We rent robots to machine shops, each for a few months at a time. The shops use them to load lathes and mills and to handle small parts. We need a six-axis industrial robot arm that survives coolant, chips, knocks and frequent moves. We will take 1,500 a year.

It stands upright on our steel pedestals and is driven from our own cabinet, which supplies 240 V servo power, 24 V and 6 bar air. A shop may put machines anywhere round it, so there must be no dead sector. Accuracy must not fade as the arm wears, because nobody adjusts it during a hire. Plugged in after a move, it must still know its joint positions. Its electronics must come out for exchange with hand tools, with the arm left bolted down.

If power fails, every joint must hold. Staff must then be able to free one joint at a time by hand. A gripper for small parts is included, and it must keep its hold if power or air fails. Base, shoulder and elbow need hard stops that catch the arm at full speed and reach.

| Target or limit | Value |
|---|---|
| Reach to wrist centre | 1.2 m |
| Payload, tool included | 6 kg, up to 3 g (180 N) |
| Its centre of mass | up to 100 mm before the flange, 50 mm aside |
| Base turn | full circle |
| Shoulder, elbow travel | 150°, 250° |
| Forearm roll, wrist bend, tool turn | ±180°, ±100°, ±360° |
| Speed, each joint alone | first three 130°/s, wrist 280°/s |
| Repeatability | 0.1 mm |
| Part in the gripper | 1.5 kg |
| Mass, complete | 350 kg at most |
| Protection | IP54 |
| Tool flange | ISO 9409-1-40-4-M6 |
| Pedestal | six M10 threads, 15 mm deep: two rows 516 mm apart, pitch 314 mm |

---

I start with the load. The payload's centre of mass may lie 165 mm from the wrist centre and 50 mm aside, so 172 mm from the bend axis. At 180 N that is 31 N m on wrist bend and forearm roll, and 9 N m on the tool's turn.

The shoulder is the heavy case. I estimate 32 kg for the lower arm, 36 kg for the elbow with its motors and the air valves' guard, 13 kg for the forearm and 5 kg for the wrist. Stretched out level, with the 6 kg at its limit before the flange, they make about 47.5 kg m, or 466 N m.

**Links**

An offset of 150 mm from axis 1 to the shoulder, a lower arm of 475 and a forearm of 600 reach 1,225 mm. A parallel rod could keep the elbow's motor down at the shoulder and lighten the arm. But a parallelogram folds flat before 180°, and the elbow needs 250°. So the motor rides in the elbow, and one lower arm stands beside the joints, where the elbow can swing past it.

The motors for bend and tool turn could sit in the wrist. Their 2.7 kg at 600 mm would load the elbow with 16 N m, and their cables would have to pass the rolling forearm. I put them in the rear of the elbow. Toothed belts, 16:72, turn two concentric shafts in the forearm, and spur and bevel gears finish the job in the wrist. Nothing electric passes axis 4.

**Gears that take up their own wear**

Compact cycloidal or strain-wave reducers would make slimmer joints. Their wear can't be taken up, though, and a worn one is changed whole. Plain spur gears need a bigger case but can be made self-adjusting, which matters more on hire.

The final teeth of axes 1 to 3 taper by 1.25° a flank. The pinion floats in needle bearings, and a spring pushes it into the wheel until the play is gone. On the shoulder the spring gives 80 N: 80 / tan 1.25° is 3,670 N at the 140 mm pitch radius, so both flanks touch up to 513 N m. A spring of 50 N would reach only 320, less than the 466 the shoulder holds at rest. Above 513 the pinion backs off 0.5 mm to a hard stop and opens 0.02 mm of play. A still stiffer spring would raise the limit, but it would load the teeth all the time, and 80 N already loads them 60% more than 50 would.

Axes 1 and 2 share one train: 13:143, then 12:140, together 128.3. A 1.5 kW motor of 4.2 N m gives 4.2 × 128.3 × 0.96² = 497 N m, which I rate at 495. The elbow has 110:1 and 190 N m, the roll 73.5:1 and 45 N m. Bend and tool turn have 49.5:1; I hold them to 20 and 6 N m, with peaks of 35 and 10.

Spur wheels and pinion shafts are 16MnCr5, hobbed, case-hardened and then ground. The wrist's bevel pairs are milled and lapped together.

**Castings that are also gear cases**

At 1,500 a year, sand casting suits large cored bodies. Base, frame, lower arm, forearm and wrist fork are ductile iron, for stiffness. The elbow housing with its gear cover and nose is aluminium, because the shoulder carries it at 475 mm. The castings have 1.5° of draft on most walls and 3 mm of stock on most machined faces. In each main gear case the seats for both shafts are cut from the open side, so they share one setting. The taper bearings therefore stand face to face, with their cups pressed in from inside. Their effective spread is shorter than back to back, and I accept that.

The lower arm is a box with 10 mm walls, 67 mm thick and about 100 mm wide at its narrowest. The shoulder's peak of 1,200 N m bends it with about 20 MPa, so stiffness sets its size. The cable cover is gravity die-cast aluminium, 4 mm thick. The covers of arm and elbow are moulded ABS, 3 mm thick, on foam gaskets.

**A full circle with a hard stop**

A fixed stop has width, so it costs the base part of its circle. I let the stop dog swing 40° each way on a pin in the base. The stop on the frame pushes it over and comes to rest a degree past ±180°.

With about 51 kg m² at full reach and 150°/s, the blow is 175 J. A polyurethane sleeve with a 20 mm wall takes it in 12 mm: 2 × 175 / 0.012 = 29 kN. The shoulder's sleeves take 126 J in 10 mm with 25 kN, the elbow's 30 J in 7.5 mm with 8 kN.

**Cables, air and the board**

The harness runs through the hollow shafts, with bores of 56, 56 and 40 mm, where coolant and door frames can't reach it. Acetal liners keep it off the steel. It is clipped on both sides of each joint with the joint at mid-range. The base then twists it most, by 180° over 370 mm, or 486° a metre, less what the bends up to the clips take up. The resolver cables bear 430°, so that share must be worked out, then the life tested.

Each motor has a resolver and a spring-applied brake. A measurement board in the base counts turns, and a battery keeps the count when the arm is unplugged. The board sits on a tray behind the connector plate, and the harness has a loop there, so plate, tray and board come out together. A selector and a guarded button on that plate release one brake at a time. This needs 24 V, so the cabinet must keep that supply alive when the mains fails.

A spring closes the gripper and air opens it. Its solenoid valve vents without current, so after the loss of either supply the spring keeps the hold. A non-return valve before it keeps an open gripper from closing as soon as the air fails.

**Order of building**

In the first three joints the final wheel is screwed to its shaft and lowered into the case in mesh with its pinion shaft, because the first wheel reaches in beside the final wheel. The cover, dowelled to its own case, closes it. Base and lower arm are then bolted to the shafts. The wrist is built apart and held to the forearm by four M6 screws. The harness goes in before the covers, and mounting plate, valves, gripper and the valves' guard come last.

**The check**

- Reach: met, 1,225 mm.
- Payload: missed at one corner. The shoulder holds 466 of 495 N m, so the links must be weighed. At 3 g, tool turn needs 9 of 10 N m, but its torque also reacts on the bend's drive. With the load 50 mm to one side along the bend axis, that drive needs 30 + 9 = 39 of 35 N m. There the cabinet must stop at 2.5 g until the bend's gears have wider teeth, fit for 39 N m: at least 8 × 39 / 35 = 8.9 mm instead of 8. The model doesn't have them, and they hold up its release. Only 1.2 mm of iron parts the pinion's room from the seat of the bend's bearing, and the wheel turns 0.8 mm inside its own room, so gears, bearings and fork have to be laid out together.
- Travel: met for the joints themselves, with 360°, 173°, 290°, ±200°, ±115° and ±400°. With the gripper on, the tool's turn is to be tested, because the hose winds round the gripper.
- Speed: met for each joint alone, with 150, 160 and 170°/s, then 320, 400 and 460°/s. Motor 6 also follows the bend. With both at full speed it would need 49.5 × 860 / 6 = 7,100 rpm, so the cabinet must share speed in fast combined moves.
- Repeatability: missed after high torque, else to be tested. When a main joint reverses from high torque, 0.02 mm at the wheel is about 0.2 mm at the wrist. At rest the shoulder's spring keeps both flanks in touch until wear has slackened it, because its 513 N m cover the 466 it holds. Whether the play that a fast move opens then closes against the friction of the teeth, and how fast, is to be tested. Before release the back stops' travel must be halved, if the wheels' runout allows it. The wrist's bevels are shimmed to 0.02 mm.
- No fading with wear: missed in part. Under high torque the main joints' play grows with wear, because the pinion follows but its back stop doesn't. The shoulder's spring also loses 5.9 N for each millimetre that the pinion advances. At the end of its 1.5 mm it gives 71 N and covers 455 N m, less than the 466 held at rest, until a thicker back stop restores it. The gears of roll and wrist don't adjust themselves at all. Could your workshop measure the play between hires, and renew back stops and gears where it has grown?
- Brakes: met. The shoulder's 10 N m × 128.3 is 1,280 N m against 466. The elbow has 440 against at most 180 (if all 24 kg hung at 765 mm), the wrist joints 88, 37 and 15 against 10, 13 and 3. Freeing a joint stays open until you confirm the 24 V; shoulder and elbow must be propped first, or they fall.
- Gripper: met for dry parts. Two jaws of 150 N at a friction of 0.2 hold 60 N, and 1.5 kg at 3 g needs 44 N. Wet with coolant, at 0.1, they hold only 30 N, so fingers that grip by shape must be added. Heavier parts need another tool. The spring alone gives the 150 N a jaw, so the hold needs neither air nor current; with trapped air in its place, any leak would drop the part. An open gripper closes too when the current fails, so a fence must keep hands out of the jaws.
- Mass: not shown until the arm is weighed, because only 9% is spare. I estimate 318.5 kg, of which the 20 mm steel mounting plate between base and pedestal is 65.5 kg.
- Hard stops: to be tested. The base's blow puts up to 29 kN × 0.248 m = 7.2 kN m on the pedestal, held by friction alone. At a friction of 0.15 each M10 screw then needs about 22 kN of clamp.
- IP54 and how long the battery keeps the count: to be tested.
- Coolant: it can crack ABS, so the covers' plastic must be proved or changed.
- Frequent moves: open until lifting points are added, because the model has none.
- Tool flange and exchange of the electronics: met, with four M6 on 40 mm and six M5 at the rear.
- Pedestal: the pattern fits, but M10 × 35 screws through 20 mm of plate can bottom in the 15 mm threads. They must be 30 long.

Two weak spots remain at the wrist. If the bend overruns, the gripper's plate can touch the fork from about 120°, before the buffer has taken a full-speed blow. At the ends of the bend the gripper's 4 mm hose also curves very tightly at its last clip. A longer buffer must catch the bend sooner, which the ±100° allows, and the clip must swivel. The air valves sit outside on the elbow, where knocks would reach them. A 2 mm steel guard on four pillars covers them and their hoses. With the pillars and their share of the valve plate it weighs 1 kg, and it must be weighed with the links, because the shoulder has to carry it. It is open at the sides. The valve plate under it is screwed down at one end only, 2 mm above the moulded cover, so a hard knock presses the plate onto that cover. How hard a knock guard and cover bear is to be tested.

design.py (build123d, millimetres) builds the pieces and their assembly, and ends with product, the parts list, where each made piece names the folder of its shop programs. Its other words: bodies: what moves as one, the first standing still; joins: how the copies of a body hold; joints: a tree, each at 0 in the pose drawn; stops: copies that meet at the end of a range; couples: gears, screws, belts and cables; followers: pushed along until they touch; order: each copy with the way it comes from, and how far; show: about six seconds of the product at work; stands: false if it is held, hung or bolted down; mounted: what a wall, door or bench holds; pushed: stays until it is moved on; yearly: how many are made in a year; spec: the ratings, loads, sizes and flows of such a product; drives: what moves each axis; tools: tool points with their payload; harnesses: wires and cables with their ends, holds and runs, cut to length; tolerances: datums, sizes and fits that matter, by piece. Part 1 of 6:

FILE: design.py
"""Six-axis industrial robot arm: 1.2 m reach, 6 kg payload, spur gears on parallel shafts in every main joint.

The arm points along -x. Each of axes 1 to 3 has a plane on the end face of its hollow shaft; levels in a joint
are measured from that plane into the gear case. An outline is a list of circles (x, y, r) with a line drawn round
them anticlockwise, like a belt; a negative r is a hollow. Turned pieces are lists of (diameter, level where it ends).
"""
import math
from collections import namedtuple
from functools import cache
from types import SimpleNamespace as Sizes

from build123d import *


# A machined feature, from level start to level end. kind: face or pocket (where: an outline), or
# seat, lead (the chamfered mouth of a seat), sink, drill, ream, ream through, tap, tap through (where: centres).
Cut = namedtuple("Cut", "kind plane where d start end pitch", defaults=[None])  # pitch: of a fine thread
Gear = namedtuple("Gear", "module teeth shift stub", defaults=[0])  # stub: modules turned off the tips
Bevel = namedtuple("Bevel", "module teeth mate shift face")
Ring = namedtuple("Ring", "bore outside width")
Land = namedtuple("Land", "d end")  # a turned step that a lip seal runs on
Spring = namedtuple("Spring", "wire outer coils free fitted hole ball")
Wheel = namedtuple("Wheel", "gear teeth hub bore key holes tapered", defaults=[None])  # teeth: two levels; hub: diameter and two levels; bore: steps
Key = namedtuple("Key", "width height length sunk form", defaults=["A"])  # DIN 6885: A has round ends, B square ones
Hub = namedtuple("Hub", "bore outside nose key key_at screw puller")  # of a bevel wheel; puller: the circle of its two threads
Stops = namedtuple("Stops", "posts sleeve collar seat")  # seat: the level of the collar that a sleeve stands on
Circlip = namedtuple("Circlip", "groove t lug b hole wide gap")


def polar(radius, angle, about=(0, 0)):
    return about[0] + radius * math.cos(math.radians(angle)), about[1] + radius * math.sin(math.radians(angle))


def heading(a, b):
    return math.degrees(math.atan2(b[1] - a[1], b[0] - a[0]))


def bolt_circle(diameter, count, first=0, about=(0, 0)):
    return [polar(diameter / 2, first + 360 * k / count, about) for k in range(count)]


def centres(a, b):
    """Distance between the shafts of two gears."""
    return a.module * (a.teeth + b.teeth) / 2


def tip_d(gear):
    return gear.module * (gear.teeth + 2 * (1 + gear.shift - gear.stub))


def tight(bore):
    """The ground seat of a hub that is pressed on cold: the fit carries the peak torque, and a key backs it."""
    return round(1.0018 * bore, 3)


def k5(bore):
    """The seat of a ball bearing, in the middle of ISO 286 k5."""
    return bore + next(over for up_to, over in ((10, 0.004), (18, 0.005), (30, 0.006), (50, 0.007), (80, 0.008)) if bore <= up_to)


def third_corner(reach, other, span, side):
    """The point at reach from the origin and at span from other."""
    far = math.hypot(*other)
    return polar(reach, heading((0, 0), other) + side * math.degrees(math.acos((reach ** 2 + far ** 2 - span ** 2) / (2 * reach * far))))


def oblong(x0, x1, y0, y1, r):
    return [(x1 - r, y0 + r, r), (x1 - r, y1 - r, r), (x0 + r, y1 - r, r), (x0 + r, y0 + r, r)]


def grown(circles, by):
    return [(x, y, r + by) for x, y, r in circles]


def outline(circles):
    """The face inside a line of tangents and arcs drawn round the circles."""
    if len(circles) == 1:
        return Face(Wire.make_circle(circles[0][2], Plane((*circles[0][:2], 0))))
    following = circles[1:] + circles[:1]
    normals = [heading(a, b) - math.degrees(math.acos((a[2] - b[2]) / math.dist(a[:2], b[:2]))) for a, b in zip(circles, following)]
    edges = []
    for k, (a, b) in enumerate(zip(circles, following)):
        way = math.copysign(1, a[2])
        sweep = way * ((way * (normals[k] - normals[k - 1])) % 360)
        edges.append(Edge.make_three_point_arc(*(polar(a[2], normals[k - 1] + sweep * t, a) for t in (0, 0.5, 1))))
        edges.append(Edge.make_line(polar(a[2], normals[k], a), polar(b[2], normals[k], b)))
    return Face(Wire(edges))


def spaced(circles, count, shift=0.0):
    """Evenly spaced points along an outline."""
    line = outline(circles).outer_wire()
    return [(round(p.X, 1), round(p.Y, 1)) for p in (line.position_at((k + shift) / count) for k in range(count))]


# ---------------------------------------------------------------- axes and pose
PLATE_T = 20
SHOULDER_X, SHOULDER_Z = 150, 486.5
LOWER_ARM, FOREARM, FLANGE_OUT = 475, 600, 65
POSE = {1: -67, 2: -4, 3: -3, 4: 0, 5: 90, 6: 0}
RANGE = {1: (-180, 180), 2: (-63, 110), 3: (-235, 55), 4: (-200, 200), 5: (-115, 115), 6: (-400, 400)}
SPEED = {1: 150, 2: 160, 3: 170, 4: 320, 5: 400, 6: 460}
SHAFT1_Z, SHAFT2_Y, SHAFT3_Y = 148, 175, 170  # end faces of the hollow shafts
XY, CENTRE = Plane.XY, [(0, 0)]
AXIS1 = XY.offset(SHAFT1_Z)
AXIS2 = Plane((-SHOULDER_X, SHAFT2_Y, SHOULDER_Z), (1, 0, 0), (0, -1, 0))
AXIS3 = Plane((0, SHAFT3_Y, 0), (1, 0, 0), (0, -1, 0))
AXIS4, AXIS5 = Plane.YZ, Plane.XZ

# ---------------------------------------------------------------- shop practice
DRAFT, DRILL_POINT, STOCK, LEAD = 1.5, 118, 3, 0.5
EDGE_BREAK = 0.35  # milled on the outer edges of the castings' faces, of the mounting plate and of the rating plate; smaller pieces are tumbled
PRESS, SNUG, SLIP = 0.02, 0.01, 0.04  # on a shaft in a taper bearing (m5) or hub; off it in a push fit (g6); off it in a pilot
BOND = 0.03  # play for retaining compound
# After hardening, spur teeth go out to be ground to ISO 1328 grade 5, and bevel pairs to be lapped together.
# The shop has neither machine and cuts them to size
BACKLASH = 0.02  # of the module, off each gear
SEAL_LEDGE, SEAL_LIP = 4, 1.5  # width of the shoulder that an oil seal is pressed against, and its thickness in a cover
DATUM = Ring(0, 4, 5)  # calibration holes, one on each side of each joint: at the axis's zero, pins in them lie in one plane with it
# Cap screws are class 12.9 and button screws 10.9, all with a locking patch. Machined lids are bedded in flange sealant.
PITCH = {3: 0.5, 4: 0.7, 5: 0.8, 6: 1, 8: 1.25, 10: 1.5, 12: 1.75, 14: 1.5, 16: 2}
PLUG = 14  # oil plugs, DIN 908 M14 x 1.5
GREASE_PLUG = Sizes(d=8, pitch=1, length=8)  # DIN 906, taper thread
CLEAR = {3: 3.4, 4: 4.5, 5: 5.5, 6: 6.6, 8: 9, 10: 11, 12: 13.5, 16: 18}
HEAD = {3: (5.5, 2.5), 4: (7, 3), 5: (8.5, 4), 6: (10, 5), 8: (13, 6), 10: (16, 8), 12: (18, 10), 16: (24, 14)}  # ISO 4762: head, key
BUTTON = {3: (5.7, 1.65, 2), 4: (7.6, 2.2, 2.5), 5: (9.5, 2.75, 3), 6: (10.5, 3.3, 4), 10: (17.5, 5.5, 6)}  # ISO 7380: head, height, key
SHEET = 2
GASKET, WIDE_GASKET, FOAM = 2, 4, 1.5  # gaps that foam seals, the wide one between a cast face and a machined hole; free foam is 1.5 gaps thick
LUG = 0.8  # thickness of an earth wire's ring terminal
GATE_SUNK = 0.8  # a cable guide's gate lies on a flat, so that its vestige touches nothing
DOWEL_SLOT = 1  # room each way for the second of two dowels that aren't reamed together

# ---------------------------------------------------------------- motors: side, length, pilot, screw circle and size, shaft
MOTOR_L = Sizes(side=90, length=190, flange=12, pilot=80, nose=40, circle=100, screw=6, shaft=20, reach=64.5, teeth=17, duct=(56, 68, 14, 126))
MOTOR_M = Sizes(side=70, length=145, flange=8, pilot=50, nose=22, circle=80, screw=5, shaft=14, reach=41, teeth=12, duct=None)
MOTOR_S = Sizes(side=56, length=125, flange=8, pilot=40, nose=25, circle=63, screw=4, shaft=13, reach=49, teeth=10, duct=None)
MOTOR_B = Sizes(side=56, length=125, flange=8, pilot=30, nose=0, circle=63, screw=4, shaft=8, reach=40, teeth=0, duct=None)
MOTOR_F = Sizes(**{**vars(MOTOR_B), "length": 110})
LEAD_OUT = (28, 56, 24)  # where the cable leaves the duct of a large motor
GLAND = Sizes(thread=16, pitch=1.5, sunk=6, across=18, high=20, cable=9)  # EN 62444
SOCKET_UP, SOCKET_BACK = 6, (16, 38)  # sockets of the small motors

# ---------------------------------------------------------------- gear trains
# The final teeth of axes 1 to 3 taper along their width. Their pinion floats in needle bearings, and a spring pushes it into the wheel until the play is gone.
# The spring gives 80 N (axis 3: 36 N), which keeps both flanks in touch up to 513 N m (147 N m); on axis 1 the pinion's weight raises that to 655 N m.
# At rated torque the working flank bears 1300 MPa (1410 MPa). Above the limit the pinion backs off by its travel, which opens 0.02 of play until the torque falls.
# The spring bears through a ball on a hardened disc, which is the shaft's back stop, and is picked to leave that travel.
TAPER, FILM = 1.25, 0.005  # degrees on each flank; mm of oil
MAIN = Sizes(  # axes 1 and 2
    motor=Gear(1.25, 13, 0.4), first=Gear(1.25, 143, -0.4), pinion=Gear(2, 12, 0.4, 0.25), final=Gear(2, 140, -0.4),
    bearing=Ring(100, 140, 25), cup=20, cage=5, seal=Ring(100, 120, 8), inner_seal=Ring(70, 90, 8), shim=Ring(130, 140, 1), cup_fit=0.05,
    small=Ring(20, 28, 13), small_fit=0.03, advance=1.5, travel=0.5, hub_gap=3, hub_bore=20, tail=108.5,
    spring=Spring(1.4, 9.6, 12, 43.5, 30, 10, 9.5), disc=Ring(0, 24, 2),
    outer=8, joint=22, backs=(22.5, 111), wall=121, motor_at=135, boss=82, boss_faces=(41.5, 89), small_boss=33, seal_boss=53, end=127,
    bore=56, spigot=(94, 4), collar=114, flange=166, rim=(40, 70), web=(52, 60), rim_bore=254, wheel_bolts=bolt_circle(150, 12), wheel_screw=8,
    end_bolts=bolt_circle(78, 10), end_screw=10, end_thread=23, end_dowel=[polar(39, 18)], dowel=6,
    teeth=(37.5, 72), hub=34, hub_end=88, first_width=12, windows=(25, 110, 8), key=Key(6, 6, 14, 3.5))
ELBOW = Sizes(  # axis 3
    motor=Gear(0.8, 13, 0.4), first=Gear(0.8, 143, -0.4), pinion=Gear(1.5, 12, 0.4, 0.25), final=Gear(1.5, 120, -0.4),
    bearing=Ring(70, 100, 20), cup=16, cage=4, seal=Ring(70, 85, 7), inner_seal=Ring(50, 62, 5), shim=Ring(92, 100, 1), cup_fit=0.08,
    small=Ring(14, 22, 13), small_fit=0.03, advance=1.5, travel=0.5, hub_gap=3, hub_bore=15, tail=87.5,
    spring=Spring(0.9, 6.5, 16, 42, 27, 6.8, 6.5), disc=Ring(0, 18, 2),
    outer=7, joint=20, backs=(19.5, 85), wall=94, motor_at=96, boss=59, boss_faces=(33, 69), small_boss=24, seal_boss=38, end=96,
    bore=40, spigot=(65, 3), collar=78, flange=124, rim=(34, 54), web=(41, 47), rim_bore=160, wheel_bolts=bolt_circle(113, 10), wheel_screw=6,
    end_bolts=bolt_circle(55, 10), end_screw=6, end_thread=17, end_dowel=[polar(27.5, 18)], dowel=5,
    teeth=(31.5, 56), hub=28, hub_end=68, first_width=7, windows=(20, 68, 6), key=Key(5, 5, 10, 3))
ROLL = Sizes(  # axis 4; levels are x
    motor=Gear(0.8, 13, 0.4), first=Gear(0.8, 91, -0.4), pinion=Gear(1, 12, 0.4), final=Gear(1, 126, -0.4),
    front=Ring(70, 100, 16), rear=Ring(50, 72, 12), seal=Ring(80, 100, 10), inner_seal=Ring(45, 62, 7), shim=ELBOW.shim,
    small=Ring(10, 22, 6), end_float=0.3, advance=0, travel=0, hub_gap=0, hub_bore=10, tail=-118,
    front_at=-246, rear_at=-113, joint=-160, floor=-108, wall=-93, seal_at=-93.5, seal_boss=36, pads=-91, motor_at=-90,
    rim=(-157, -141), seat=60, wheel_key=Key(8, 7, 14, 4),
    teeth=(-160, -138), hub=18, hub_end=-124, first_width=8, windows=(12, 44, 6), key=Key(3, 3, 8, 1.8))
ROLL_CIRCLIP, SHAFT_CIRCLIP = Circlip(57, 2, 7.4, 5.8, 2.5, 5, 6.3), Circlip(19, 1.2, 4, 2.6, 2, 4, 3.6)  # DIN 471
MOTOR1, MOTOR2, MOTOR3, MOTOR4 = (148, 72), (-82, -220), (-31, -86), (-66, -9)
PINION1 = third_corner(centres(MAIN.pinion, MAIN.final), MOTOR1, centres(MAIN.motor, MAIN.first), -1)
PINION2 = third_corner(centres(MAIN.pinion, MAIN.final), MOTOR2, centres(MAIN.motor, MAIN.first), 1)
PINION3 = third_corner(centres(ELBOW.pinion, ELBOW.final), MOTOR3, centres(ELBOW.motor, ELBOW.first), -1)
PINION4 = third_corner(centres(ROLL.pinion, ROLL.final), MOTOR4, centres(ROLL.motor, ROLL.first), 1)


def pinion_bosses(train):
    """Levels of the two faces beside a pinion shaft. Its room between them takes up 0.13 of tooth thickness; grade 5 teeth and the centres stray by 0.09."""
    return train.teeth[0] - train.advance, train.hub_end + train.hub_gap


def seal_levels(train):
    """The shoulders of the outer and the inner seal of a hollow shaft."""
    return train.outer + SEAL_LIP, train.backs[1] + train.cage + train.inner_seal.width


def hole_and_slot(plane, dowels, d, start, end):
    """Room for two dowels that stand in the mating piece: a reamed hole, and a slot as wide that points at it."""
    first, second = dowels
    slot = [(*polar(s * DOWEL_SLOT, heading(first, second), second), d / 2) for s in (-1, 1)]
    return [Cut("ream", plane, [first], d, start, end), Cut("pocket", plane, slot, 0, start, end)]


def datum(plane, spot, level):
    """A calibration hole that points at its axis."""
    return Cut("ream", plane, [spot], DATUM.outside, level, level - DATUM.width)


def case_cuts(plane, train, pinion, motor_at, motor, bolts, screw, dowels):
    """Seats and holes of a gear case, all cut from its open side. The cup is pressed in (P7 in iron); behind it is room for the bearing's cage."""
    back, boss, ledge = train.backs[1], pinion_bosses(train)[1], seal_levels(train)[1]
    return [Cut("seat", plane, CENTRE, train.bearing.outside - train.cup_fit, train.boss_faces[1], back),
            Cut("sink", plane, CENTRE, train.shim.bore, back, back + train.cage),
            Cut("seat", plane, CENTRE, train.inner_seal.outside, back + train.cage, ledge),
            Cut("sink", plane, CENTRE, train.inner_seal.outside - 2 * SEAL_LEDGE, ledge, train.motor_at + STOCK),
            Cut("seat", plane, [pinion], train.small.outside - train.small_fit, boss, boss + train.small.width),
            Cut("sink", plane, [pinion], train.disc.outside + 0.1, boss + train.small.width, train.tail + train.travel + train.disc.width),
            Cut("seat", plane, [motor_at], motor.pilot, train.hub_end, train.motor_at + STOCK + 1),
            Cut("tap", plane, bolts, screw, train.joint, train.joint + 2 * screw + 2),
            Cut("ream", plane, dowels, train.dowel, train.joint, train.joint + 9)]


def cover_cuts(train, shape, pinion, bolts, screw, dowels):
    """Behind the cup lies a shim, picked to preload the two taper bearings: by 0.05 in iron; by 0.16 in aluminium, which loses 0.12 at 40 K warmer."""
    back, boss, ledge = train.backs[0] - train.shim.width, pinion_bosses(train)[0], seal_levels(train)[0]
    return [Cut("face", XY, grown(shape, 4), 0, train.outer - STOCK, train.outer),
            Cut("face", XY, grown(shape, 4), 0, train.joint + STOCK, train.joint),
            Cut("seat", XY, CENTRE, train.bearing.outside - train.cup_fit, train.boss_faces[0], back),
            Cut("sink", XY, CENTRE, train.shim.bore, back, train.backs[0] - train.cage),
            Cut("seat", XY, CENTRE, train.seal.outside, train.backs[0] - train.cage, ledge),
            Cut("sink", XY, CENTRE, train.seal.outside - 2 * SEAL_LEDGE, ledge, train.outer - 0.5),
            Cut("seat", XY, [pinion], train.small.outside - train.small_fit, boss, boss - train.small.width),
            Cut("sink", XY, [pinion], train.small.bore + 4, boss - train.small.width, boss - train.small.width - train.advance - 0.5),
            Cut("drill", XY, bolts, CLEAR[screw], train.joint, train.outer),
            Cut("ream through", XY, dowels, train.dowel, train.joint, train.outer)]


# The end stops of axes 2 and 3 are polyurethane sleeves, stretched over posts that are cast on the gear covers. An overrun at full speed and reach,
# 126 J (axis 3: 30 J), crushes a sleeve by half its wall with 25 kN (8 kN), short of the washer, and bends the post with 90 MPa (30 MPa)
POST_D, POST_BLEND, DAMPER_WASHER = 42.5, 4, Ring(11, 45, 3)


def post_cuts(train, stops, plugs, zero):
    top = stops.seat - stops.sleeve.width
    return [Cut("sink", XY, stops.posts, DAMPER_WASHER.outside, top - STOCK, top), Cut("tap", XY, stops.posts, 10, top, top + 16),
            Cut("tap through", XY, plugs, PLUG, train.outer, train.joint), Cut("ream", XY, [(zero, 0)], DATUM.outside, train.outer, train.outer + DATUM.width)]


def earth_cuts(plane, at, level, way):
    """A bare seat and a blind thread for an earth wire, on a boss that is cast 2 higher."""
    return [Cut("sink", plane, [at], 20, level + 2 * way, level), Cut("tap", plane, [at], 5, level, level - 9 * way)]


def motor_bolts(motor, at=(0, 0)):
    return bolt_circle(motor.circle, 4, 45, at)


# ---------------------------------------------------------------- mounting plate and base (own +x: toward the connectors)
PLATE = oblong(-298, 412, -295, 295, 20)
PLATE_BOLTS = [(x, y) for x in (-257, 57, 371) for y in (-258, 258)]
ANCHORAGE = 15  # 1.5 diameters of thread in the steel pedestal
PLATE_SCREW = PLATE_T + ANCHORAGE
FEET = bolt_circle(420, 3, 60)
FOOT_TOP, FOOT_R, NOTCH_R, FOOT_BOLT = 32.5, 39, 26, 55  # the foot bolts are class 8.8 at 200 N m (70 kN); they break at 125 kN, the plate's thread at 165
SLEEVE, SLEEVE_FEET, SLEEVE_SUNK = Ring(17, 22, 14), FEET[::2], 3
PLATE_CUTS = [Cut("drill", XY, PLATE_BOLTS, CLEAR[10], PLATE_T, 0), Cut("tap through", XY, FEET, 16, PLATE_T, 0),
              Cut("ream", XY, SLEEVE_FEET, SLEEVE.outside, PLATE_T, PLATE_T - SLEEVE_SUNK)]
BASE_PROFILE = [(242, -STOCK, 0), (239, 92, 14), (214, 95, 5), (206, 104, 6), (164, 111, 12), (160, 140, 6), (76, 140, 4), (74, 152, 3), (0, 152, 0)]  # r, z, blend
BASE_VAULT = [(236, -STOCK, 0), (232, 78, 0), (151, 98, 20), (147, 126, 8), (0, 126, 0)]
MARK_RECESS, MARK_FLOOR = oblong(5, 37, -228, -217, 4), 89  # cast into the rim, for the zero mark of axis 1
BASE_REAR, BOX_HALF, BOX_TOP, BASE_WALL = 403, 120, 118, 12  # connector housing
BOTTOM_LEDGE, BOTTOM_RIM = 11, 4  # the bottom cover's seat, and the iron that is left outside it along the housing's flanks
BOX_ROOM = BOX_HALF - BOTTOM_RIM - BOTTOM_LEDGE
BASE_ROOM = [(369, 20 - BOX_ROOM, 20), (369, BOX_ROOM - 20, 20), (212, BOX_ROOM + 20, -20), (*polar(202.5, 38), 20), (*polar(212, 60), -42), (*polar(202.5, 82), 20),
             (0, 0, 222), (*polar(202.5, 158), 20), (*polar(212, 180), -42), (*polar(202.5, 202), 20), (0, 0, 222),
             (*polar(202.5, 278), 20), (*polar(212, 300), -42), (*polar(202.5, 322), 20), (212, -BOX_ROOM - 20, -20)]
BOTTOM_AT, BOTTOM_BOLTS = 6, spaced(grown(BASE_ROOM, 5), 8, 0.06)
HATCH, HATCH_RECESS, PANEL = oblong(-84, 84, 18, 88, 8), 7.5, oblong(-106, 106, 7, 104, 6)
PANEL_T, PANEL_BOLTS = 4, [(y, z) for y in (-99, 99) for z in (16, 56, 96)]
POWER_AT, SIGNAL_AT, AIR_AT, BUTTON_AT, SELECTOR_AT = (-34, 64), (33, 68), (66, 76), (66, 50), (-69, 30)
POWER_SIZE, POWER_PITCH, POWER_FLANGE = (65, 35), (83, 32), 4  # cut-out, screws and flange of a heavy-duty housing, size 10B
POWER_BOLTS = [(POWER_AT[0] + i * POWER_PITCH[0] / 2, POWER_AT[1] + j * POWER_PITCH[1] / 2) for i in (-1, 1) for j in (-1, 1)]
PANEL_HOLES = [(SIGNAL_AT, 20.2), (AIR_AT, 12.2), (BUTTON_AT, 16.2), (SELECTOR_AT, 12.2)]
TRAY = Sizes(half=52, length=176, floor=25, top=43, bolts=[(-36, 36), (36, 36)])
BOARD = Sizes(x=120, y=100, t=1.6, at=(332, 0, 35), holes=[(x, y) for x in (-54, 54) for y in (-44, 44)])
BOARD_POSTS = [(BOARD.at[0] + x, y) for x, y in BOARD.holes]
BATTERY_CLIP, BATTERY = (259, 0), (18, 68)
CLIP = Sizes(reach=18, wall=2.8, foot=2.2, width=15, screw=6, large=20, small=18)  # P-clips
HOSE_CLIP = Sizes(reach=9, wall=1.6, foot=1.6, width=9, screw=4, d=4)
BASE_CLIP, BASE_EARTH, BASE_CLIP_Z = (125, CLIP.reach), (78, 56), 84
STOP_TURN = 12  # degrees by which stop dog and stop pin lie off the middle, so that the pin's boss clears the first wheel
DOG_R, DOG_Z, DOG_T, DOG_SWING = 168, 120, 20, 40  # it stops axis 1 a degree past its range
DOG_AT, DOG_PLANE = polar(-DOG_R, STOP_TURN), XY.rotated((0, 0, STOP_TURN))
DOG = [(0, 0, 21), (-15.6, 42, 9), (-48, 39, -22), (-80, 0, 10), (-48, -39, -22), (-15.6, -42, 9)]  # gives way to the stop pin, so that axis 1 makes a whole turn
DOG_BAY, DOG_BACKING = oblong(-230, -143.3, -95, 95, 6), oblong(-200, -128, -62, 62, 14)  # the flat that its ears bear on, and the metal behind
DOG_BACKING_AT = 79  # its underside
DOG_PIN = Sizes(d=24, seat=22, sunk=26, head=(30, 3.4))
ZERO1 = Plane.YZ.rotated((0, 0, 130))
BASE_CUTS = [
    Cut("face", XY, [(0, 0, 252), (380, -100, 40), (380, 100, 40)], 0, -STOCK, 0),
    Cut("pocket", XY, grown(BASE_ROOM, BOTTOM_LEDGE), 0, 0, BOTTOM_AT),
    Cut("tap", XY, BOTTOM_BOLTS, 4, BOTTOM_AT, BOTTOM_AT + 9),
    Cut("drill", XY, FEET, CLEAR[16], 0, FOOT_TOP + 2),
    Cut("seat", XY, SLEEVE_FEET, SLEEVE.outside, 0, 12),
    Cut("sink", XY, MAIN.end_bolts, 18, 125, SHAFT1_Z - 20),
    Cut("sink", XY, [BASE_CLIP], 26, BASE_CLIP_Z - 2, BASE_CLIP_Z), Cut("tap", XY, [BASE_CLIP], 6, BASE_CLIP_Z, BASE_CLIP_Z + 12),
    *earth_cuts(XY, BASE_EARTH, BASE_CLIP_Z, -1),
    Cut("seat", XY, CENTRE, MAIN.spigot[0] + 0.1, SHAFT1_Z + MAIN.spigot[1], SHAFT1_Z), Cut("sink", XY, CENTRE, MAIN.bore, SHAFT1_Z, 125),
    Cut("drill", XY, MAIN.end_bolts, CLEAR[10], SHAFT1_Z, SHAFT1_Z - 20), Cut("ream", XY, MAIN.end_dowel, MAIN.dowel, SHAFT1_Z, SHAFT1_Z - 9),
    Cut("sink", XY, FEET, 32, FOOT_TOP + 6, FOOT_TOP),
    Cut("sink", XY, [DOG_AT], 42, DOG_Z + 2, DOG_Z), Cut("ream", XY, [DOG_AT], DOG_PIN.seat, DOG_Z, DOG_Z - DOG_PIN.sunk - 2), datum(ZERO1, (0, 128), 162),
    Cut("face", Plane.YZ, oblong(-140, 140, -20, 140, 10), 0, BASE_REAR + STOCK, BASE_REAR),
    Cut("tap", Plane.YZ, PANEL_BOLTS, 5, BASE_REAR, BASE_REAR - 8)]

# ---------------------------------------------------------------- frame
DRUM = [(0, 0, 169), (180, -55, 90), (180, 72, 90)]
DRUM_TOP, DRUM_WALL, DRUM_ROOF = 102, 22, 92
DECK, DECK_TOP, DECK_BLEND = [(-110, -48, 34), (185, -45, 40), (185, 105, 40), (-60, 105, 34)], 133, 10
LEDGE = oblong(-147, -80, -68, 60, 10)  # under the front of the cable cover
CASE2 = [(*MOTOR2, 62), (150, -222, 20), (0, 0, 164)]
CHEEK, CHEEK_T = [(0, -222, 20), (228, -222, 20), (228, -98, 22), (216, 22, -50), (146, 102, 38), (0, 0, 156)], 30
COVER2 = [(*MOTOR2, 62), (*PINION2, 113), (0, 0, 164)]
CASE2_WALL, CASE2_FLOOR, CASE2_LIP = 18, 109, 28
LOBE_AT, LOBE = CHEEK[4][:2], [(0, -1), (27, -1), (27, 0), (23, 0, 6), (16, 10, 12), (0, 10)]  # blended into the cheek's upper corner
CORNER_POCKET = [(132, -182, 21), (148, -132, 9)]
PAD1, PAD2 = (oblong(x - 46, x + 46, y - 46, y + 46, 13) for x, y in (MOTOR1, MOTOR2))
# The stop pin passes the closure in place of one of its screws, and is seated in the drum's wall. An overrun at full speed and reach, 175 J,
# crushes its sleeve by 12 with 29 kN: 530 MPa in the tempered pin, 210 MPa on the mouth of its seat
STOP_PIN, STOP_SLEEVE = polar(248, STOP_TURN), Ring(28, 68, 23)
STOP_PIN_BOSS = [(*STOP_PIN, 28), (257, 6, 6), (257, 92, 6)]
STOP_PIN_SEAT, STOP_PIN_THREAD, STOP_PIN_END = 60, 12, 78  # where its seat and its thread end, from the closure's outer face
CLOSURE_BOLTS = [bolt for bolt in spaced(grown(DRUM, -DRUM_WALL / 2), 26) if math.dist(bolt, STOP_PIN) > STOP_SLEEVE.bore]
CLOSURE_DOWELS = spaced(grown(DRUM, -DRUM_WALL / 2), 26, 0.5)[3::13]
COVER2_BOLTS, COVER2_DOWELS = spaced(grown(COVER2, -CASE2_WALL / 2), 12, 0.75), spaced(grown(COVER2, -CASE2_WALL / 2), 12, 0.25)[1::6]
STOPS2 = Stops([polar(165, -21), polar(180, -119)], Ring(40, 80, 40), 76, 0)  # the lower arm meets them 2 degrees past its range
STOP_BACKS = [(*polar(108, -21), 34, 34), (*polar(171, -117), 46, 34)]  # bosses behind the posts: centre, radius and level
PILLARS, PILLAR_L, CLIP_PILLAR_L = [(-46, 46), (210, -122), (40, -140), (40, 52)], 95, 30
LOW_BOSS_AT, PILLAR_AT = 126, 136  # the pillars' bosses are high enough to leave 5 of iron between their holes and the oil
HOOD_CLIPS = [((126, -90), 112), ((74, -42), 152)]  # where the harness is held, and its heading there
HOOD_CLIP_BOLTS = [polar(CLIP.reach, way - 90, at) for at, way in HOOD_CLIPS]
FRAME_EARTH = (170, -78)
# Gear case 1 is filled to level 110, over the upper rollers, the needles and the thrust ball; at 40 K warmer the oil reaches the inner seal, whose lip is greased.
# Two oil ways vent the bearings' pockets into a dome under the deck, which has the breather in its filler; the drain is in the closure's floor
DOME, DOME_TOP = [(176, -36, 30), (192, 26, 14), (70, 26, 14), (60, -54, 12)], 125
DOME_BOSSES = [(0, 0, MAIN.boss + 1.5), *((*bolt, 12) for bolt in motor_bolts(MOTOR_L, MOTOR1)[2:])]
OIL_WAYS = [((62, 0, 112.2), 24), ((PINION1[0] + 9, PINION1[1], 103.5), 40)]  # where the drill starts, and the degrees that it rises toward the rear
OIL1, BREATHER_AT, DRAIN1, OIL2 = [(106, -44)], DECK_TOP - 1.5, [(226, -86)], [(0, 118), (-70, -236)]
SIDE_PLUGS = [(Plane.XZ, (0, SHAFT1_Z + 48), DRUM[0][2]), (Plane.YZ, (-34, SHAFT1_Z + 40), DRUM[1][0] + DRUM[1][2])]  # magnetic plugs in the drum's wall
SIDE_PLUG_SUNK = 5
LEVEL2, LEVEL_AT = [(SHAFT2_Y - 94, SHOULDER_Z + 14)], -SHOULDER_X - 160  # the oil level plug at the front of the shoulder
STOP_PIN_TAP = Cut("tap", AXIS1, [STOP_PIN], STOP_PIN_THREAD, MAIN.outer + STOP_PIN_SEAT + 1, MAIN.outer + STOP_PIN_END + 1)
FRAME_CUTS = [
    Cut("face", AXIS1, grown(DRUM, 4), 0, MAIN.joint - STOCK, MAIN.joint),
    *case_cuts(AXIS1, MAIN, PINION1, MOTOR1, MOTOR_L, CLOSURE_BOLTS, 10, CLOSURE_DOWELS),
    Cut("seat", AXIS1, [STOP_PIN], STOP_SLEEVE.bore, MAIN.joint, STOP_PIN_TAP.start), STOP_PIN_TAP,
    Cut("face", AXIS2, grown(COVER2, 4), 0, MAIN.joint - STOCK, MAIN.joint),
    *case_cuts(AXIS2, MAIN, PINION2, MOTOR2, MOTOR_L, COVER2_BOLTS, 8, COVER2_DOWELS),
    *(cut for plane, at, pad in ((AXIS1, MOTOR1, PAD1), (AXIS2, MOTOR2, PAD2)) for cut in (
        Cut("face", plane, grown(pad, 1), 0, MAIN.motor_at + STOCK, MAIN.motor_at), Cut("lead", plane, [at], MOTOR_L.pilot, MAIN.motor_at, MAIN.motor_at - 3),
        Cut("tap", plane, motor_bolts(MOTOR_L, at), MOTOR_L.screw, MAIN.motor_at, MAIN.motor_at - 15))),
    Cut("sink", AXIS1, OIL1, 22, DECK_TOP, BREATHER_AT), Cut("tap through", AXIS1, OIL1, PLUG, BREATHER_AT, DOME_TOP),
    *(cut for plane, spot, wall in SIDE_PLUGS for cut in (
        Cut("sink", plane, [spot], 22, wall, wall - SIDE_PLUG_SUNK), Cut("tap through", plane, [spot], PLUG, wall - SIDE_PLUG_SUNK, wall - DRUM_WALL - 1))),
    *earth_cuts(AXIS2, FRAME_EARTH, LOW_BOSS_AT - 2, 1),
    Cut("drill", AXIS2, PILLARS[1:2], 5, PILLAR_AT, MAIN.wall - CHEEK_T), Cut("tap", AXIS2, PILLARS + HOOD_CLIP_BOLTS, 6, PILLAR_AT, PILLAR_AT - 10)]
FRAME_HOLES = [datum(ZERO1, (0, SHAFT1_Z + 36), DRUM[0][2]), Cut("tap through", Plane.YZ, LEVEL2, PLUG, LEVEL_AT - STOCK, LEVEL_AT + CASE2_WALL),
               *(Cut("drill", Plane(AXIS1.location * Pos(start) * Rot(0, 90 - rise, 0)), CENTRE, 5, 0, 25) for start, rise in OIL_WAYS)]
CLOSURE_CUTS = cover_cuts(MAIN, DRUM, PINION1, CLOSURE_BOLTS, 10, CLOSURE_DOWELS) + [
    Cut("sink", XY, [STOP_PIN], STOP_SLEEVE.bore + 1, MAIN.joint, MAIN.outer - 0.5), Cut("tap through", XY, DRAIN1, PLUG, MAIN.outer, MAIN.joint)]
COVER2_CUTS = cover_cuts(MAIN, COVER2, PINION2, COVER2_BOLTS, 8, COVER2_DOWELS) + post_cuts(MAIN, STOPS2, OIL2, 112)
HOOD = [(0, 0, 83), (-30, -70, 34), (-72, -186, -80), (42, -250, 20), (214, -250, 20), (222, -106, 12)]  # the cable cover
HOOD_DEPTH, HOOD_WALL, HOOD_EDGE = 112, 4, 7
HOOD_AT, HOOD_FOOT = MAIN.wall + GASKET, SHAFT1_Z + DECK_TOP + WIDE_GASKET - SHOULDER_Z
CAP, HOOD_CAP = Ring(50, 62, 4), (126, -166)
GROMMET = Sizes(width=20, squeeze=1, thick=12, hole=GLAND.cable - 0.6, at=36)  # it grips the sheath of a motor's cable
GROMMETS = [(232, SHAFT1_Z + MAIN.motor_at + LEAD_OUT[2] - SHOULDER_Z), (7, MOTOR2[1] + LEAD_OUT[1])]
HOOD_CUTS = [Cut("face", XY, grown(HOOD, 4), 0, -1.5, 0), Cut("drill", XY, PILLARS, CLEAR[6], HOOD_DEPTH, HOOD_DEPTH - HOOD_WALL),
             Cut("seat", XY, [HOOD_CAP], CAP.bore, HOOD_DEPTH, HOOD_DEPTH - HOOD_WALL - 0.5),
             *(Cut("pocket", XY, oblong(x - 20, x + 20, y - GROMMET.width / 2, y + GROMMET.width / 2, 9), 0, 0, GROMMET.at + 10) for x, y in GROMMETS)]
RATING = Sizes(length=200, width=92, t=1)

# ---------------------------------------------------------------- lower arm (levels as in joint 2)
ARM = [(0, 0, 100), (461, 240, -400), (141, 378, -90), (0, LOWER_ARM, 78), (-141, 378, -90), (-461, 240, -400)]
ARM_IN, ARM_OUT, ARM_EDGE, ARM_WALL = -3, -70, 16, 10
ARM_TOP, SHAFT3_AT = (0, LOWER_ARM), SHAFT2_Y - SHAFT3_Y
ARM_WINDOWS = [[(0, 0, 64), (0, 135, 44)], [(0, 358, 33), (*ARM_TOP, 44)]]
ARM_CAP = (0, 232)
ARM_CLIPS, ARM_EARTH, ARM_CLIP_AT = [(CLIP.reach, 152), (CLIP.reach, 348)], (-32, 88), -30
ARM_COVER_H, SKIN_WALL, SKIN_BLEND = 20, 3, 1.5
ARM_COVER_BOLTS = [(-54, -54), (54, -54), (0, 200), (0, 305), (0, LOWER_ARM + 56)]
ARM_COVER_HOLE = 6.6  # for M5, with room for the scatter of the long moulding's shrinkage
BUFFER_LEVEL = -56  # the buffer passes outside the front damper of axis 2 and its washer
BUFFER, BUFFER_AT, BUFFER_X = (22, 34, 6, 12, 4), (165, BUFFER_LEVEL), -74  # diameter, height, stud and its length, edge
ARM_CUTS = [
    Cut("face", XY, grown(ARM, 4), 0, ARM_OUT - STOCK, ARM_OUT),
    Cut("sink", XY, MAIN.end_bolts, 18, -23, -20), Cut("sink", XY, [(x, y + LOWER_ARM) for x, y in ELBOW.end_bolts], 11, -14, SHAFT3_AT - 15),
    Cut("tap through", XY, ARM_CLIPS, 6, ARM_CLIP_AT, ARM_IN), *earth_cuts(XY, ARM_EARTH, ARM_CLIP_AT + 2, -1),
    Cut("tap through", XY, ARM_COVER_BOLTS, 5, ARM_OUT, ARM_OUT + ARM_WALL),
    Cut("seat", XY, CENTRE, MAIN.spigot[0] + 0.1, MAIN.spigot[1], 0), Cut("sink", XY, CENTRE, MAIN.bore, 0, -23),
    Cut("drill", XY, MAIN.end_bolts, CLEAR[10], 0, -20), Cut("ream", XY, MAIN.end_dowel, MAIN.dowel, 0, -9),
    Cut("seat", XY, [ARM_TOP], ELBOW.spigot[0] + 0.1, SHAFT3_AT + ELBOW.spigot[1], SHAFT3_AT), Cut("sink", XY, [ARM_TOP], ELBOW.bore, SHAFT3_AT, -14),
    Cut("drill", XY, [(x, y + LOWER_ARM) for x, y in ELBOW.end_bolts], CLEAR[6], SHAFT3_AT, SHAFT3_AT - 15),
    Cut("ream", XY, [(x, y + LOWER_ARM) for x, y in ELBOW.end_dowel], ELBOW.dowel, SHAFT3_AT, SHAFT3_AT - 9),
    Cut("tap through", Plane.YZ, [BUFFER_AT], 6, BUFFER_X, BUFFER_X + 20), *(datum(Plane.YZ, (y, -36), r - 0.8) for _, y, r in ARM[::3]),
    Cut("sink", XY, [ARM_CAP], CAP.outside + 6, ARM_IN, ARM_IN - 5), Cut("seat", XY, [ARM_CAP], CAP.bore, ARM_IN - 5, ARM_IN - ARM_WALL - 1)]

# ---------------------------------------------------------------- elbow housing (origin where axes 3 and 4 cross)
SKIN = [(-150, -74, 60), (50, -36, 100), (78, 36, 72), (-20, -90, 200), (-170, 24, 60)]
SKIN_LEFT, SKIN_EDGE, WEB = 276, 48, 8
BULGE, BULGE_LEFT = oblong(8, 260, -240, 14, 24), 296
DENT, DENT_DEPTH = oblong(22, 96, 24, 56, 12), 3
CASE3, CASE_WALL = [(*MOTOR3, 47), (0, 0, 108), (-138, 12, 20), (*PINION3, 74)], 13
CASE4 = [(30, -80, 40), (0, 0, 80), (*MOTOR4, 36), (*PINION4, 53), (-26, -80, 40)]
COVER3_BOLTS, COVER3_DOWELS = spaced(grown(CASE3, -CASE_WALL / 2), 10, 0.75), spaced(grown(CASE3, -CASE_WALL / 2), 10, 0.25)[3::5]
NOSE_BOLTS, NOSE_DOWELS = spaced(grown(CASE4, -CASE_WALL / 2), 8), spaced(grown(CASE4, -CASE_WALL / 2), 8, 0.5)[::4]
NOSE = Sizes(plate=-174, cheek=-226, front=-262, hub=[(0, 0, 66), (-22, -48, 38)], r=62, room=53)
SKIN_BOLTS = [(-72, 94), (119, 85), (142, -22), (22, -128)]
VALVE_PAD, VALVE_AT, VALVE_BOLTS = oblong(-155, -97, 6, 56, 10), 278, [(-143, 20), (-115, 20)]
AIR_PORT = (-109, -80, 44)  # where the two drillings of the air passage meet
STOPS3 = Stops([(-163, 0)], Ring(40, 70, 40), 60, -4)  # meets the lower arm 2 degrees past either end of the range
OIL3, OIL4 = [(-92, 26), (-68, -103)], [(30, -88)]  # the filler, which sets the level, and the drains; all lie beside the lower arm when axis 3 is at zero
USER_SOCKET, ELBOW_HOSE_CLIP, ELBOW_EARTH = (-66, 62), (62, 70), (80, 0)
SEAM = oblong(-105.5, 200, -134, 96, 49)  # where the cover meets the housing's rear wall
ELBOW_CLIP = Sizes(at=(-79, -70), boss=-83, pillar=95, lean=15)  # on the rear wall, far across the housing, so that the harness has length to twist in
BELT = Sizes(pitch=3, width=9, teeth=95, small=16, large=72, centres=71.4, land=0.38, back=0.8, at=(-76.5, -64.5))  # HTD 3M
BELT_ANGLES = (121, 72)
BELT_MOTORS = [polar(BELT.centres, angle) for angle in BELT_ANGLES]
BRACKET = Sizes(t=6, face=-42, end=4, left=-66, z=(31, 97), bolts=[(-14, 57), (-14, 87)], hole=35, slide=2, prop=(-50, 26))
BRACKET_LUG, PROP_L = [(*BRACKET.prop, 6.5), (BRACKET.prop[0], BRACKET.prop[1] + 12, 13)], BRACKET.face - BRACKET.t - ROLL.wall
PAD3 = [*oblong(MOTOR3[0] - 37, MOTOR3[0] + 37, MOTOR3[1] - 37, MOTOR3[1] + 37, 8)]
PAD4 = oblong(MOTOR4[0] - 29, MOTOR4[0] + 29, MOTOR4[1] - 29, MOTOR4[1] + 29, 6)
PAD5, SEAL_PAD = oblong(-42, 6, 32, 96, 6), [(0, 0, ELBOW.seal_boss)]
BLIND_BOSSES, BLIND_BOSS_AT = [*motor_bolts(MOTOR_M, MOTOR3), *BRACKET.bolts, ELBOW_EARTH], 76  # keep these threads out of the oil
ELBOW_CUTS = [
    Cut("face", AXIS3, grown(CASE3, 5), 0, ELBOW.joint - STOCK, ELBOW.joint),
    *case_cuts(AXIS3, ELBOW, PINION3, MOTOR3, MOTOR_M, COVER3_BOLTS, 6, COVER3_DOWELS),
    Cut("drill", AXIS3, [(-132, 8)], 10, ELBOW.wall - WEB, 108),  # gears 3 and 4 share their oil
    Cut("drill", AXIS3, [(-115, 26)], 8, ELBOW.wall - WEB - 4, 116),  # and the air above it
    Cut("face", AXIS4, oblong(-115, 160, -150, 120, 10), 0, ROLL.joint - STOCK, ROLL.joint),
    Cut("seat", AXIS4, CENTRE, ROLL.rear.outside, ROLL.rear_at, ROLL.rear_at + ROLL.rear.width),
    Cut("seat", AXIS4, CENTRE, ROLL.inner_seal.outside, ROLL.rear_at + ROLL.rear.width, ROLL.seal_at),
    Cut("sink", AXIS4, CENTRE, ROLL.inner_seal.outside - 2 * SEAL_LEDGE, ROLL.seal_at, ROLL.pads + 1),
    Cut("sink", AXIS4, [BRACKET.prop], 11, ROLL.pads, ROLL.wall), Cut("tap", AXIS4, [BRACKET.prop], 5, ROLL.wall, ROLL.wall - 9),
    Cut("seat", AXIS4, [PINION4], ROLL.small.outside, ROLL.hub_end, ROLL.hub_end + ROLL.small.width),
    Cut("sink", AXIS4, [PINION4], 18, ROLL.hub_end + ROLL.small.width, ROLL.hub_end + ROLL.small.width + 1),
    Cut("seat", AXIS4, [MOTOR4], MOTOR_S.pilot, ROLL.floor - 5, ROLL.motor_at + STOCK + 1),
    Cut("tap", AXIS4, NOSE_BOLTS, 6, ROLL.joint, ROLL.joint + 14), Cut("ream", AXIS4, NOSE_DOWELS, ELBOW.dowel, ROLL.joint, ROLL.joint + 9),
    Cut("tap", AXIS4, [USER_SOCKET], 8, ROLL.joint, ROLL.joint + 11), Cut("drill", AXIS4, [USER_SOCKET], 6, ROLL.joint + 11, ROLL.wall),
    Cut("tap", AXIS4, [ELBOW_HOSE_CLIP], HOSE_CLIP.screw, ROLL.joint, ROLL.joint + 8),
    Cut("face", AXIS4, grown(PAD4, 1), 0, ROLL.motor_at + STOCK, ROLL.motor_at), Cut("lead", AXIS4, [MOTOR4], MOTOR_S.pilot, ROLL.motor_at, ROLL.motor_at - 3),
    Cut("tap", AXIS4, motor_bolts(MOTOR_S, MOTOR4), MOTOR_S.screw, ROLL.motor_at, ROLL.motor_at - 10),
    Cut("tap", AXIS4, [AIR_PORT[1:]], 6, ROLL.wall, ROLL.wall - 7), Cut("sink", AXIS4, [AIR_PORT[1:]], 4, ROLL.wall - 7, AIR_PORT[0] - 3),
    *(Cut("face", AXIS3, grown(pad, 1), 0, ELBOW.motor_at + 2, ELBOW.motor_at) for pad in (PAD3, PAD5, SEAL_PAD)),
    Cut("tap", AXIS3, motor_bolts(MOTOR_M, MOTOR3), MOTOR_M.screw, ELBOW.motor_at, ELBOW.motor_at - 10),
    Cut("lead", AXIS3, [MOTOR3], MOTOR_M.pilot, ELBOW.motor_at, ELBOW.motor_at - 3), *earth_cuts(AXIS3, ELBOW_EARTH, ELBOW.motor_at, 1),
    Cut("tap", AXIS3, BRACKET.bolts, 6, ELBOW.motor_at, ELBOW.motor_at - 12), Cut("tap", AXIS4, [ELBOW_CLIP.at], 6, ELBOW_CLIP.boss, ELBOW_CLIP.boss - 10),
    Cut("tap through", AXIS3, SKIN_BOLTS, 5, ELBOW.wall, ELBOW.wall - WEB),
    Cut("face", AXIS3, grown(VALVE_PAD, 2), 0, VALVE_AT + STOCK, VALVE_AT), Cut("tap", AXIS3, VALVE_BOLTS, 8, VALVE_AT, VALVE_AT - 15),
    Cut("tap", AXIS3, [AIR_PORT[::2]], 6, VALVE_AT, VALVE_AT - 7), Cut("sink", AXIS3, [AIR_PORT[::2]], 5, VALVE_AT, SHAFT3_Y - AIR_PORT[1] - 3)]
COVER3_CUTS = cover_cuts(ELBOW, CASE3, PINION3, COVER3_BOLTS, 6, COVER3_DOWELS) + post_cuts(ELBOW, STOPS3, OIL3, 86)
NOSE_CUTS = [
    Cut("face", XY, grown(CASE4, 4), 0, ROLL.joint + STOCK, ROLL.joint),
    Cut("seat", XY, CENTRE, ROLL.front.outside, ROLL.front_at + ROLL.front.width, ROLL.front_at - ROLL.shim.width),
    Cut("sink", XY, CENTRE, 92, ROLL.front_at - 5, ROLL.front_at + 0.5),
    Cut("seat", XY, [PINION4], ROLL.small.outside, ROLL.joint, ROLL.joint - ROLL.small.width - ROLL.end_float),
    Cut("sink", XY, [PINION4], 18, ROLL.joint - ROLL.small.width, ROLL.joint - ROLL.small.width - 1.5),
    Cut("drill", XY, NOSE_BOLTS, CLEAR[6], ROLL.joint, NOSE.plate - 2), *hole_and_slot(XY, NOSE_DOWELS[::-1], ELBOW.dowel, ROLL.joint, ROLL.joint - 9),
    Cut("seat", XY, CENTRE, ROLL.seal.outside, NOSE.front, ROLL.front_at - 5), Cut("sink", XY, NOSE_BOLTS, 11, NOSE.plate - 2, NOSE.plate),
    Cut("sink", XY, OIL4, 22, NOSE.plate - 2, NOSE.plate), Cut("tap through", XY, OIL4, PLUG, ROLL.joint, NOSE.plate - 2)]
NOSE_DATUM = [datum(Plane.ZX, (NOSE.front + 22, 0), NOSE.r - 0.5)]

# ---------------------------------------------------------------- forearm (levels are x from axis 3)
WRIST_JOINT = 146  # behind the wrist centre
TUBE_FRONT, TUBE_ROOT, TUBE_END = WRIST_JOINT - FOREARM, -264, -90
TUBE_D = (90, 102)
# The oil seals run on hardened sleeves, pressed on with sealant: where each starts, its land and its bore
FRONT_SLEEVE = (TUBE_ROOT, Land(ROLL.seal.bore, ROLL.front_at), ROLL.front.bore + 0.5)
REAR_SLEEVE = (ROLL.rear_at + ROLL.rear.width, Land(ROLL.inner_seal.bore, TUBE_END), 39)
TUBE_STEPS = [(FRONT_SLEEVE[2] + 2 * PRESS, ROLL.front_at - 1), (k5(ROLL.front.bore), ROLL.front_at + 20), (69, ROLL.rim[0] - 0.5),
              (ROLL.seat + PRESS, ROLL.rim[1]), (57, ROLL.rim[1] + 2.15), (ROLL.seat, ROLL.rim[1] + 7), (57, ROLL.rear_at),
              (k5(ROLL.rear.bore), REAR_SLEEVE[0]), (REAR_SLEEVE[2] + PRESS, TUBE_END)]
TUBE_ROOM = [(13, TUBE_FRONT + 26), (37, TUBE_FRONT + 34, 6), (42, TUBE_ROOT - 18, 6), (24, TUBE_ROOT + 2, 6), (23, -170, 6), (13, -120, 6)]
FORK_ROWS = [(0, 100, 92, 5), (46, 102, 92.5, 20), (100, 111, 95, 38), (WRIST_JOINT + STOCK, 115, 97, 43)]  # x, width, height, corner
FORK_RIB = Sizes(y=42, r=14, first=30, last=130)  # over each side shaft; it runs out into the fork's flank
FLARE_ROWS = [(TUBE_FRONT - STOCK, 115, 97, 43), (TUBE_FRONT + 10, 113, 96, 43), (TUBE_FRONT + 48, 88, 88, 42)]
WRIST_BOLTS, WRIST_DOWELS = [(y, z) for y in (-7, 7) for z in (-37, 37)], [(30, 31), (-30, -31)]
SHAFT_BEARING, ROD_BEARING = Ring(20, 32, 7), Ring(8, 16, 5)

SHAFT_BEARINGS_AT = (TUBE_FRONT + 10, TUBE_END - SHAFT_BEARING.width)
TUBE_BORES = [Cut("seat", XY, CENTRE, SHAFT_BEARING.outside, TUBE_FRONT, SHAFT_BEARINGS_AT[0] + SHAFT_BEARING.width),
              Cut("seat", XY, CENTRE, SHAFT_BEARING.outside, TUBE_END, SHAFT_BEARINGS_AT[1])]
TUBE_CLIP, TUBE_CLIP_AT = (-HOSE_CLIP.reach / 2, TUBE_FRONT + 17), 52  # the gripper's hose is held on the far side
TUBE_CLIP_CUTS = [Cut("sink", Plane.YZ, [(0, TUBE_CLIP[1])], 26, TUBE_CLIP_AT + 6, TUBE_CLIP_AT),
                  Cut("tap", Plane.YZ, [TUBE_CLIP], HOSE_CLIP.screw, TUBE_CLIP_AT, TUBE_CLIP_AT - 8)]
TUBE_CUTS = [Cut("tap", XY, WRIST_BOLTS, 6, TUBE_FRONT, TUBE_FRONT + 13), Cut("ream", XY, WRIST_DOWELS, ELBOW.dowel, TUBE_FRONT, TUBE_FRONT + 9),
             datum(Plane.ZX, (TUBE_ROOT - 8, 0), TUBE_D[1] / 2)]

# ---------------------------------------------------------------- wrist (levels are from the wrist centre), inside
# The fork and the tilt housing are two sealed rooms, each with a plug to fill it and one to let the air out. Each gets two thirds of its volume
# in fluid gear grease, so that warming by 40 K raises the pressure by 0.2 bar; the flange bearings are packed as they go in
# Flank pressure at rated and peak torque: 1060 and 1400 MPa in the bevel pair of axis 5, 1130 and 1460 in the mitres. The brakes slip at 37 and 15 N m.
SUN, SIDE_WHEEL = Gear(1, 16, 0.5), Gear(1, 44, -0.5)
BEVEL_PINION, BEVEL_WHEEL, MITRE = Bevel(2, 9, 36, 0.3, 8), Bevel(2, 36, 9, -0.3, 8), Bevel(2, 13, 13, 0, 6.5)
BEVEL_TIP, BEVEL_ROOT, BEVEL_PLAY = 0.8, 1, 0.005  # stub teeth, in modules; a shim behind each gear sets its mesh to 0.02 mm of play
SIDE = centres(SUN, SIDE_WHEEL)
SIDES = [(-SIDE, 0), (SIDE, 0)]
EAR, EAR_ROOM, GAP, CHAMBER, SIDE_BEARING_AT = 47, 74, 18.5, 118, 39
PINION_ROOM = [(23, SIDE_BEARING_AT, 32.5), (21, 32.5, 29.5), (19, 29.5, 27.2)]
SIDE_BEARING, TILT_BEARING, CROSS_BEARING, FLANGE_BEARING, FLANGE_SEAL = Ring(10, 26, 8), Ring(40, 52, 7), Ring(12, 24, 6), Ring(15, 28, 7), Ring(20, 28, 4)
TILT_SEAL, TILT_SEAL_AT = Ring(TILT_BEARING.bore, 47, 4), 19.5  # in each ear, between the gap and the bearing; trunnions and their screws are bedded in sealant
TILT_BEARING_AT, CROSS_BEARING_AT, FLANGE_BEARINGS_AT = 24, 25.5, (23, 41)
TILT_SHIM, BEVEL_SHIM, MITRE_SHIM, SIDE_SHIM = Ring(47, 52, 0.3), Ring(12, 16, 2), Ring(15, 19, 0.3), Ring(10, 14, 0.3)  # picked to set preload and mesh
TILT, TILT_HALF, TILT_NOSE = [(0, 0, 26), (14, 50, 4), (-14, 50, 4)], 18, 54
TILT_EDGE = 2.5  # chamfer that keeps the housing off the round corners of the fork's gap while a buffer is crushed
TILT_BUFFER, TILT_BUFFER_AT = (20, 25, 5, 8, 1), [(49, 0)]  # the housing's nose meets one 2 degrees past the range, then the flange's back bears on its end
TILT_PLUGS = [(35.5, 19.5), (0, 25)]  # between the flange bearings, and at the mitre gears: level, and how far out each ends; both lie free with axis 5 at zero
TRUNNION_PILOT, TRUNNION_START, TRUNNION_TOP, TRUNNION_BOLTS = 28, 15, 32.5, [polar(17, a) for a in (30, 150, 210, 330)]
TRUNNION_DOWELS = bolt_circle(34, 2)
MITRE_BORE, SIDE_BORE = 9, 9.5
MITRE_FACE, MITRE_BACK, BEVEL_WEB, BEVEL_BACK = 9.5, FLANGE_BEARINGS_AT[0] - MITRE_SHIM.width, 9.8, 15
TANG = Sizes(width=10, start=19.7, floor=19.3)  # a mitre gear's rim is too thin for a keyway: a slot across its hub takes two flats of the shaft
TILT_HUB = Hub(22, 34, 6, Key(6, 6, 8, 3.5, "B"), 40.5, 6, 46)  # axis 5: at a friction of 0.1 its fit holds 72 N m; its key alone would bear 160 MPa
BEVEL_HUB = Hub(11.5, 24, 3.5, Key(4, 4, 8, 2.5), 39, 4, 36)  # axis 6: 24 N m
TILT_WHEEL_SHIM = Ring(TILT_HUB.bore, 28, SIDE + TILT_HUB.nose - TRUNNION_TOP)
KEY_2, SIDE_KEY_AT, SUN_KEY_AT = Key(2, 2, 8, 1.2), 131, 125
KEEPERS = [(y, z) for y in (-SIDE, SIDE) for z in (-16.6, 16.6)]
SHAFT5 = Sizes(front=131.5 - FOREARM, end=-71, tube=22, bore=10)
SHAFT6 = Sizes(front=CHAMBER - ROD_BEARING.width - FOREARM, collar=131 - FOREARM, end=-50, bar=9)
FLAT_DEPTH, FLAT_LENGTH, SET_SCREW, SET_SCREW_AT = 0.6, 8, 5, 10
LID = Sizes(d=90, top=57, bolts=bolt_circle(82, 6, 30), seat=49.5, plug=[(12, -10)], plug_seat=56)
SLOTS = [(37.5, -1, 10.5), (40, 7, 10.5), (60, 14, 10.5), (WRIST_JOINT - 20, 29, 6.3)]  # the fork's gap: how far back, its floor, its corners
FLANGE_RELIEF = oblong(28, 94, -28, 28, SLOTS[-1][2])  # widens the gap's mouth, so that the tool flange clears the fork until a buffer is crushed
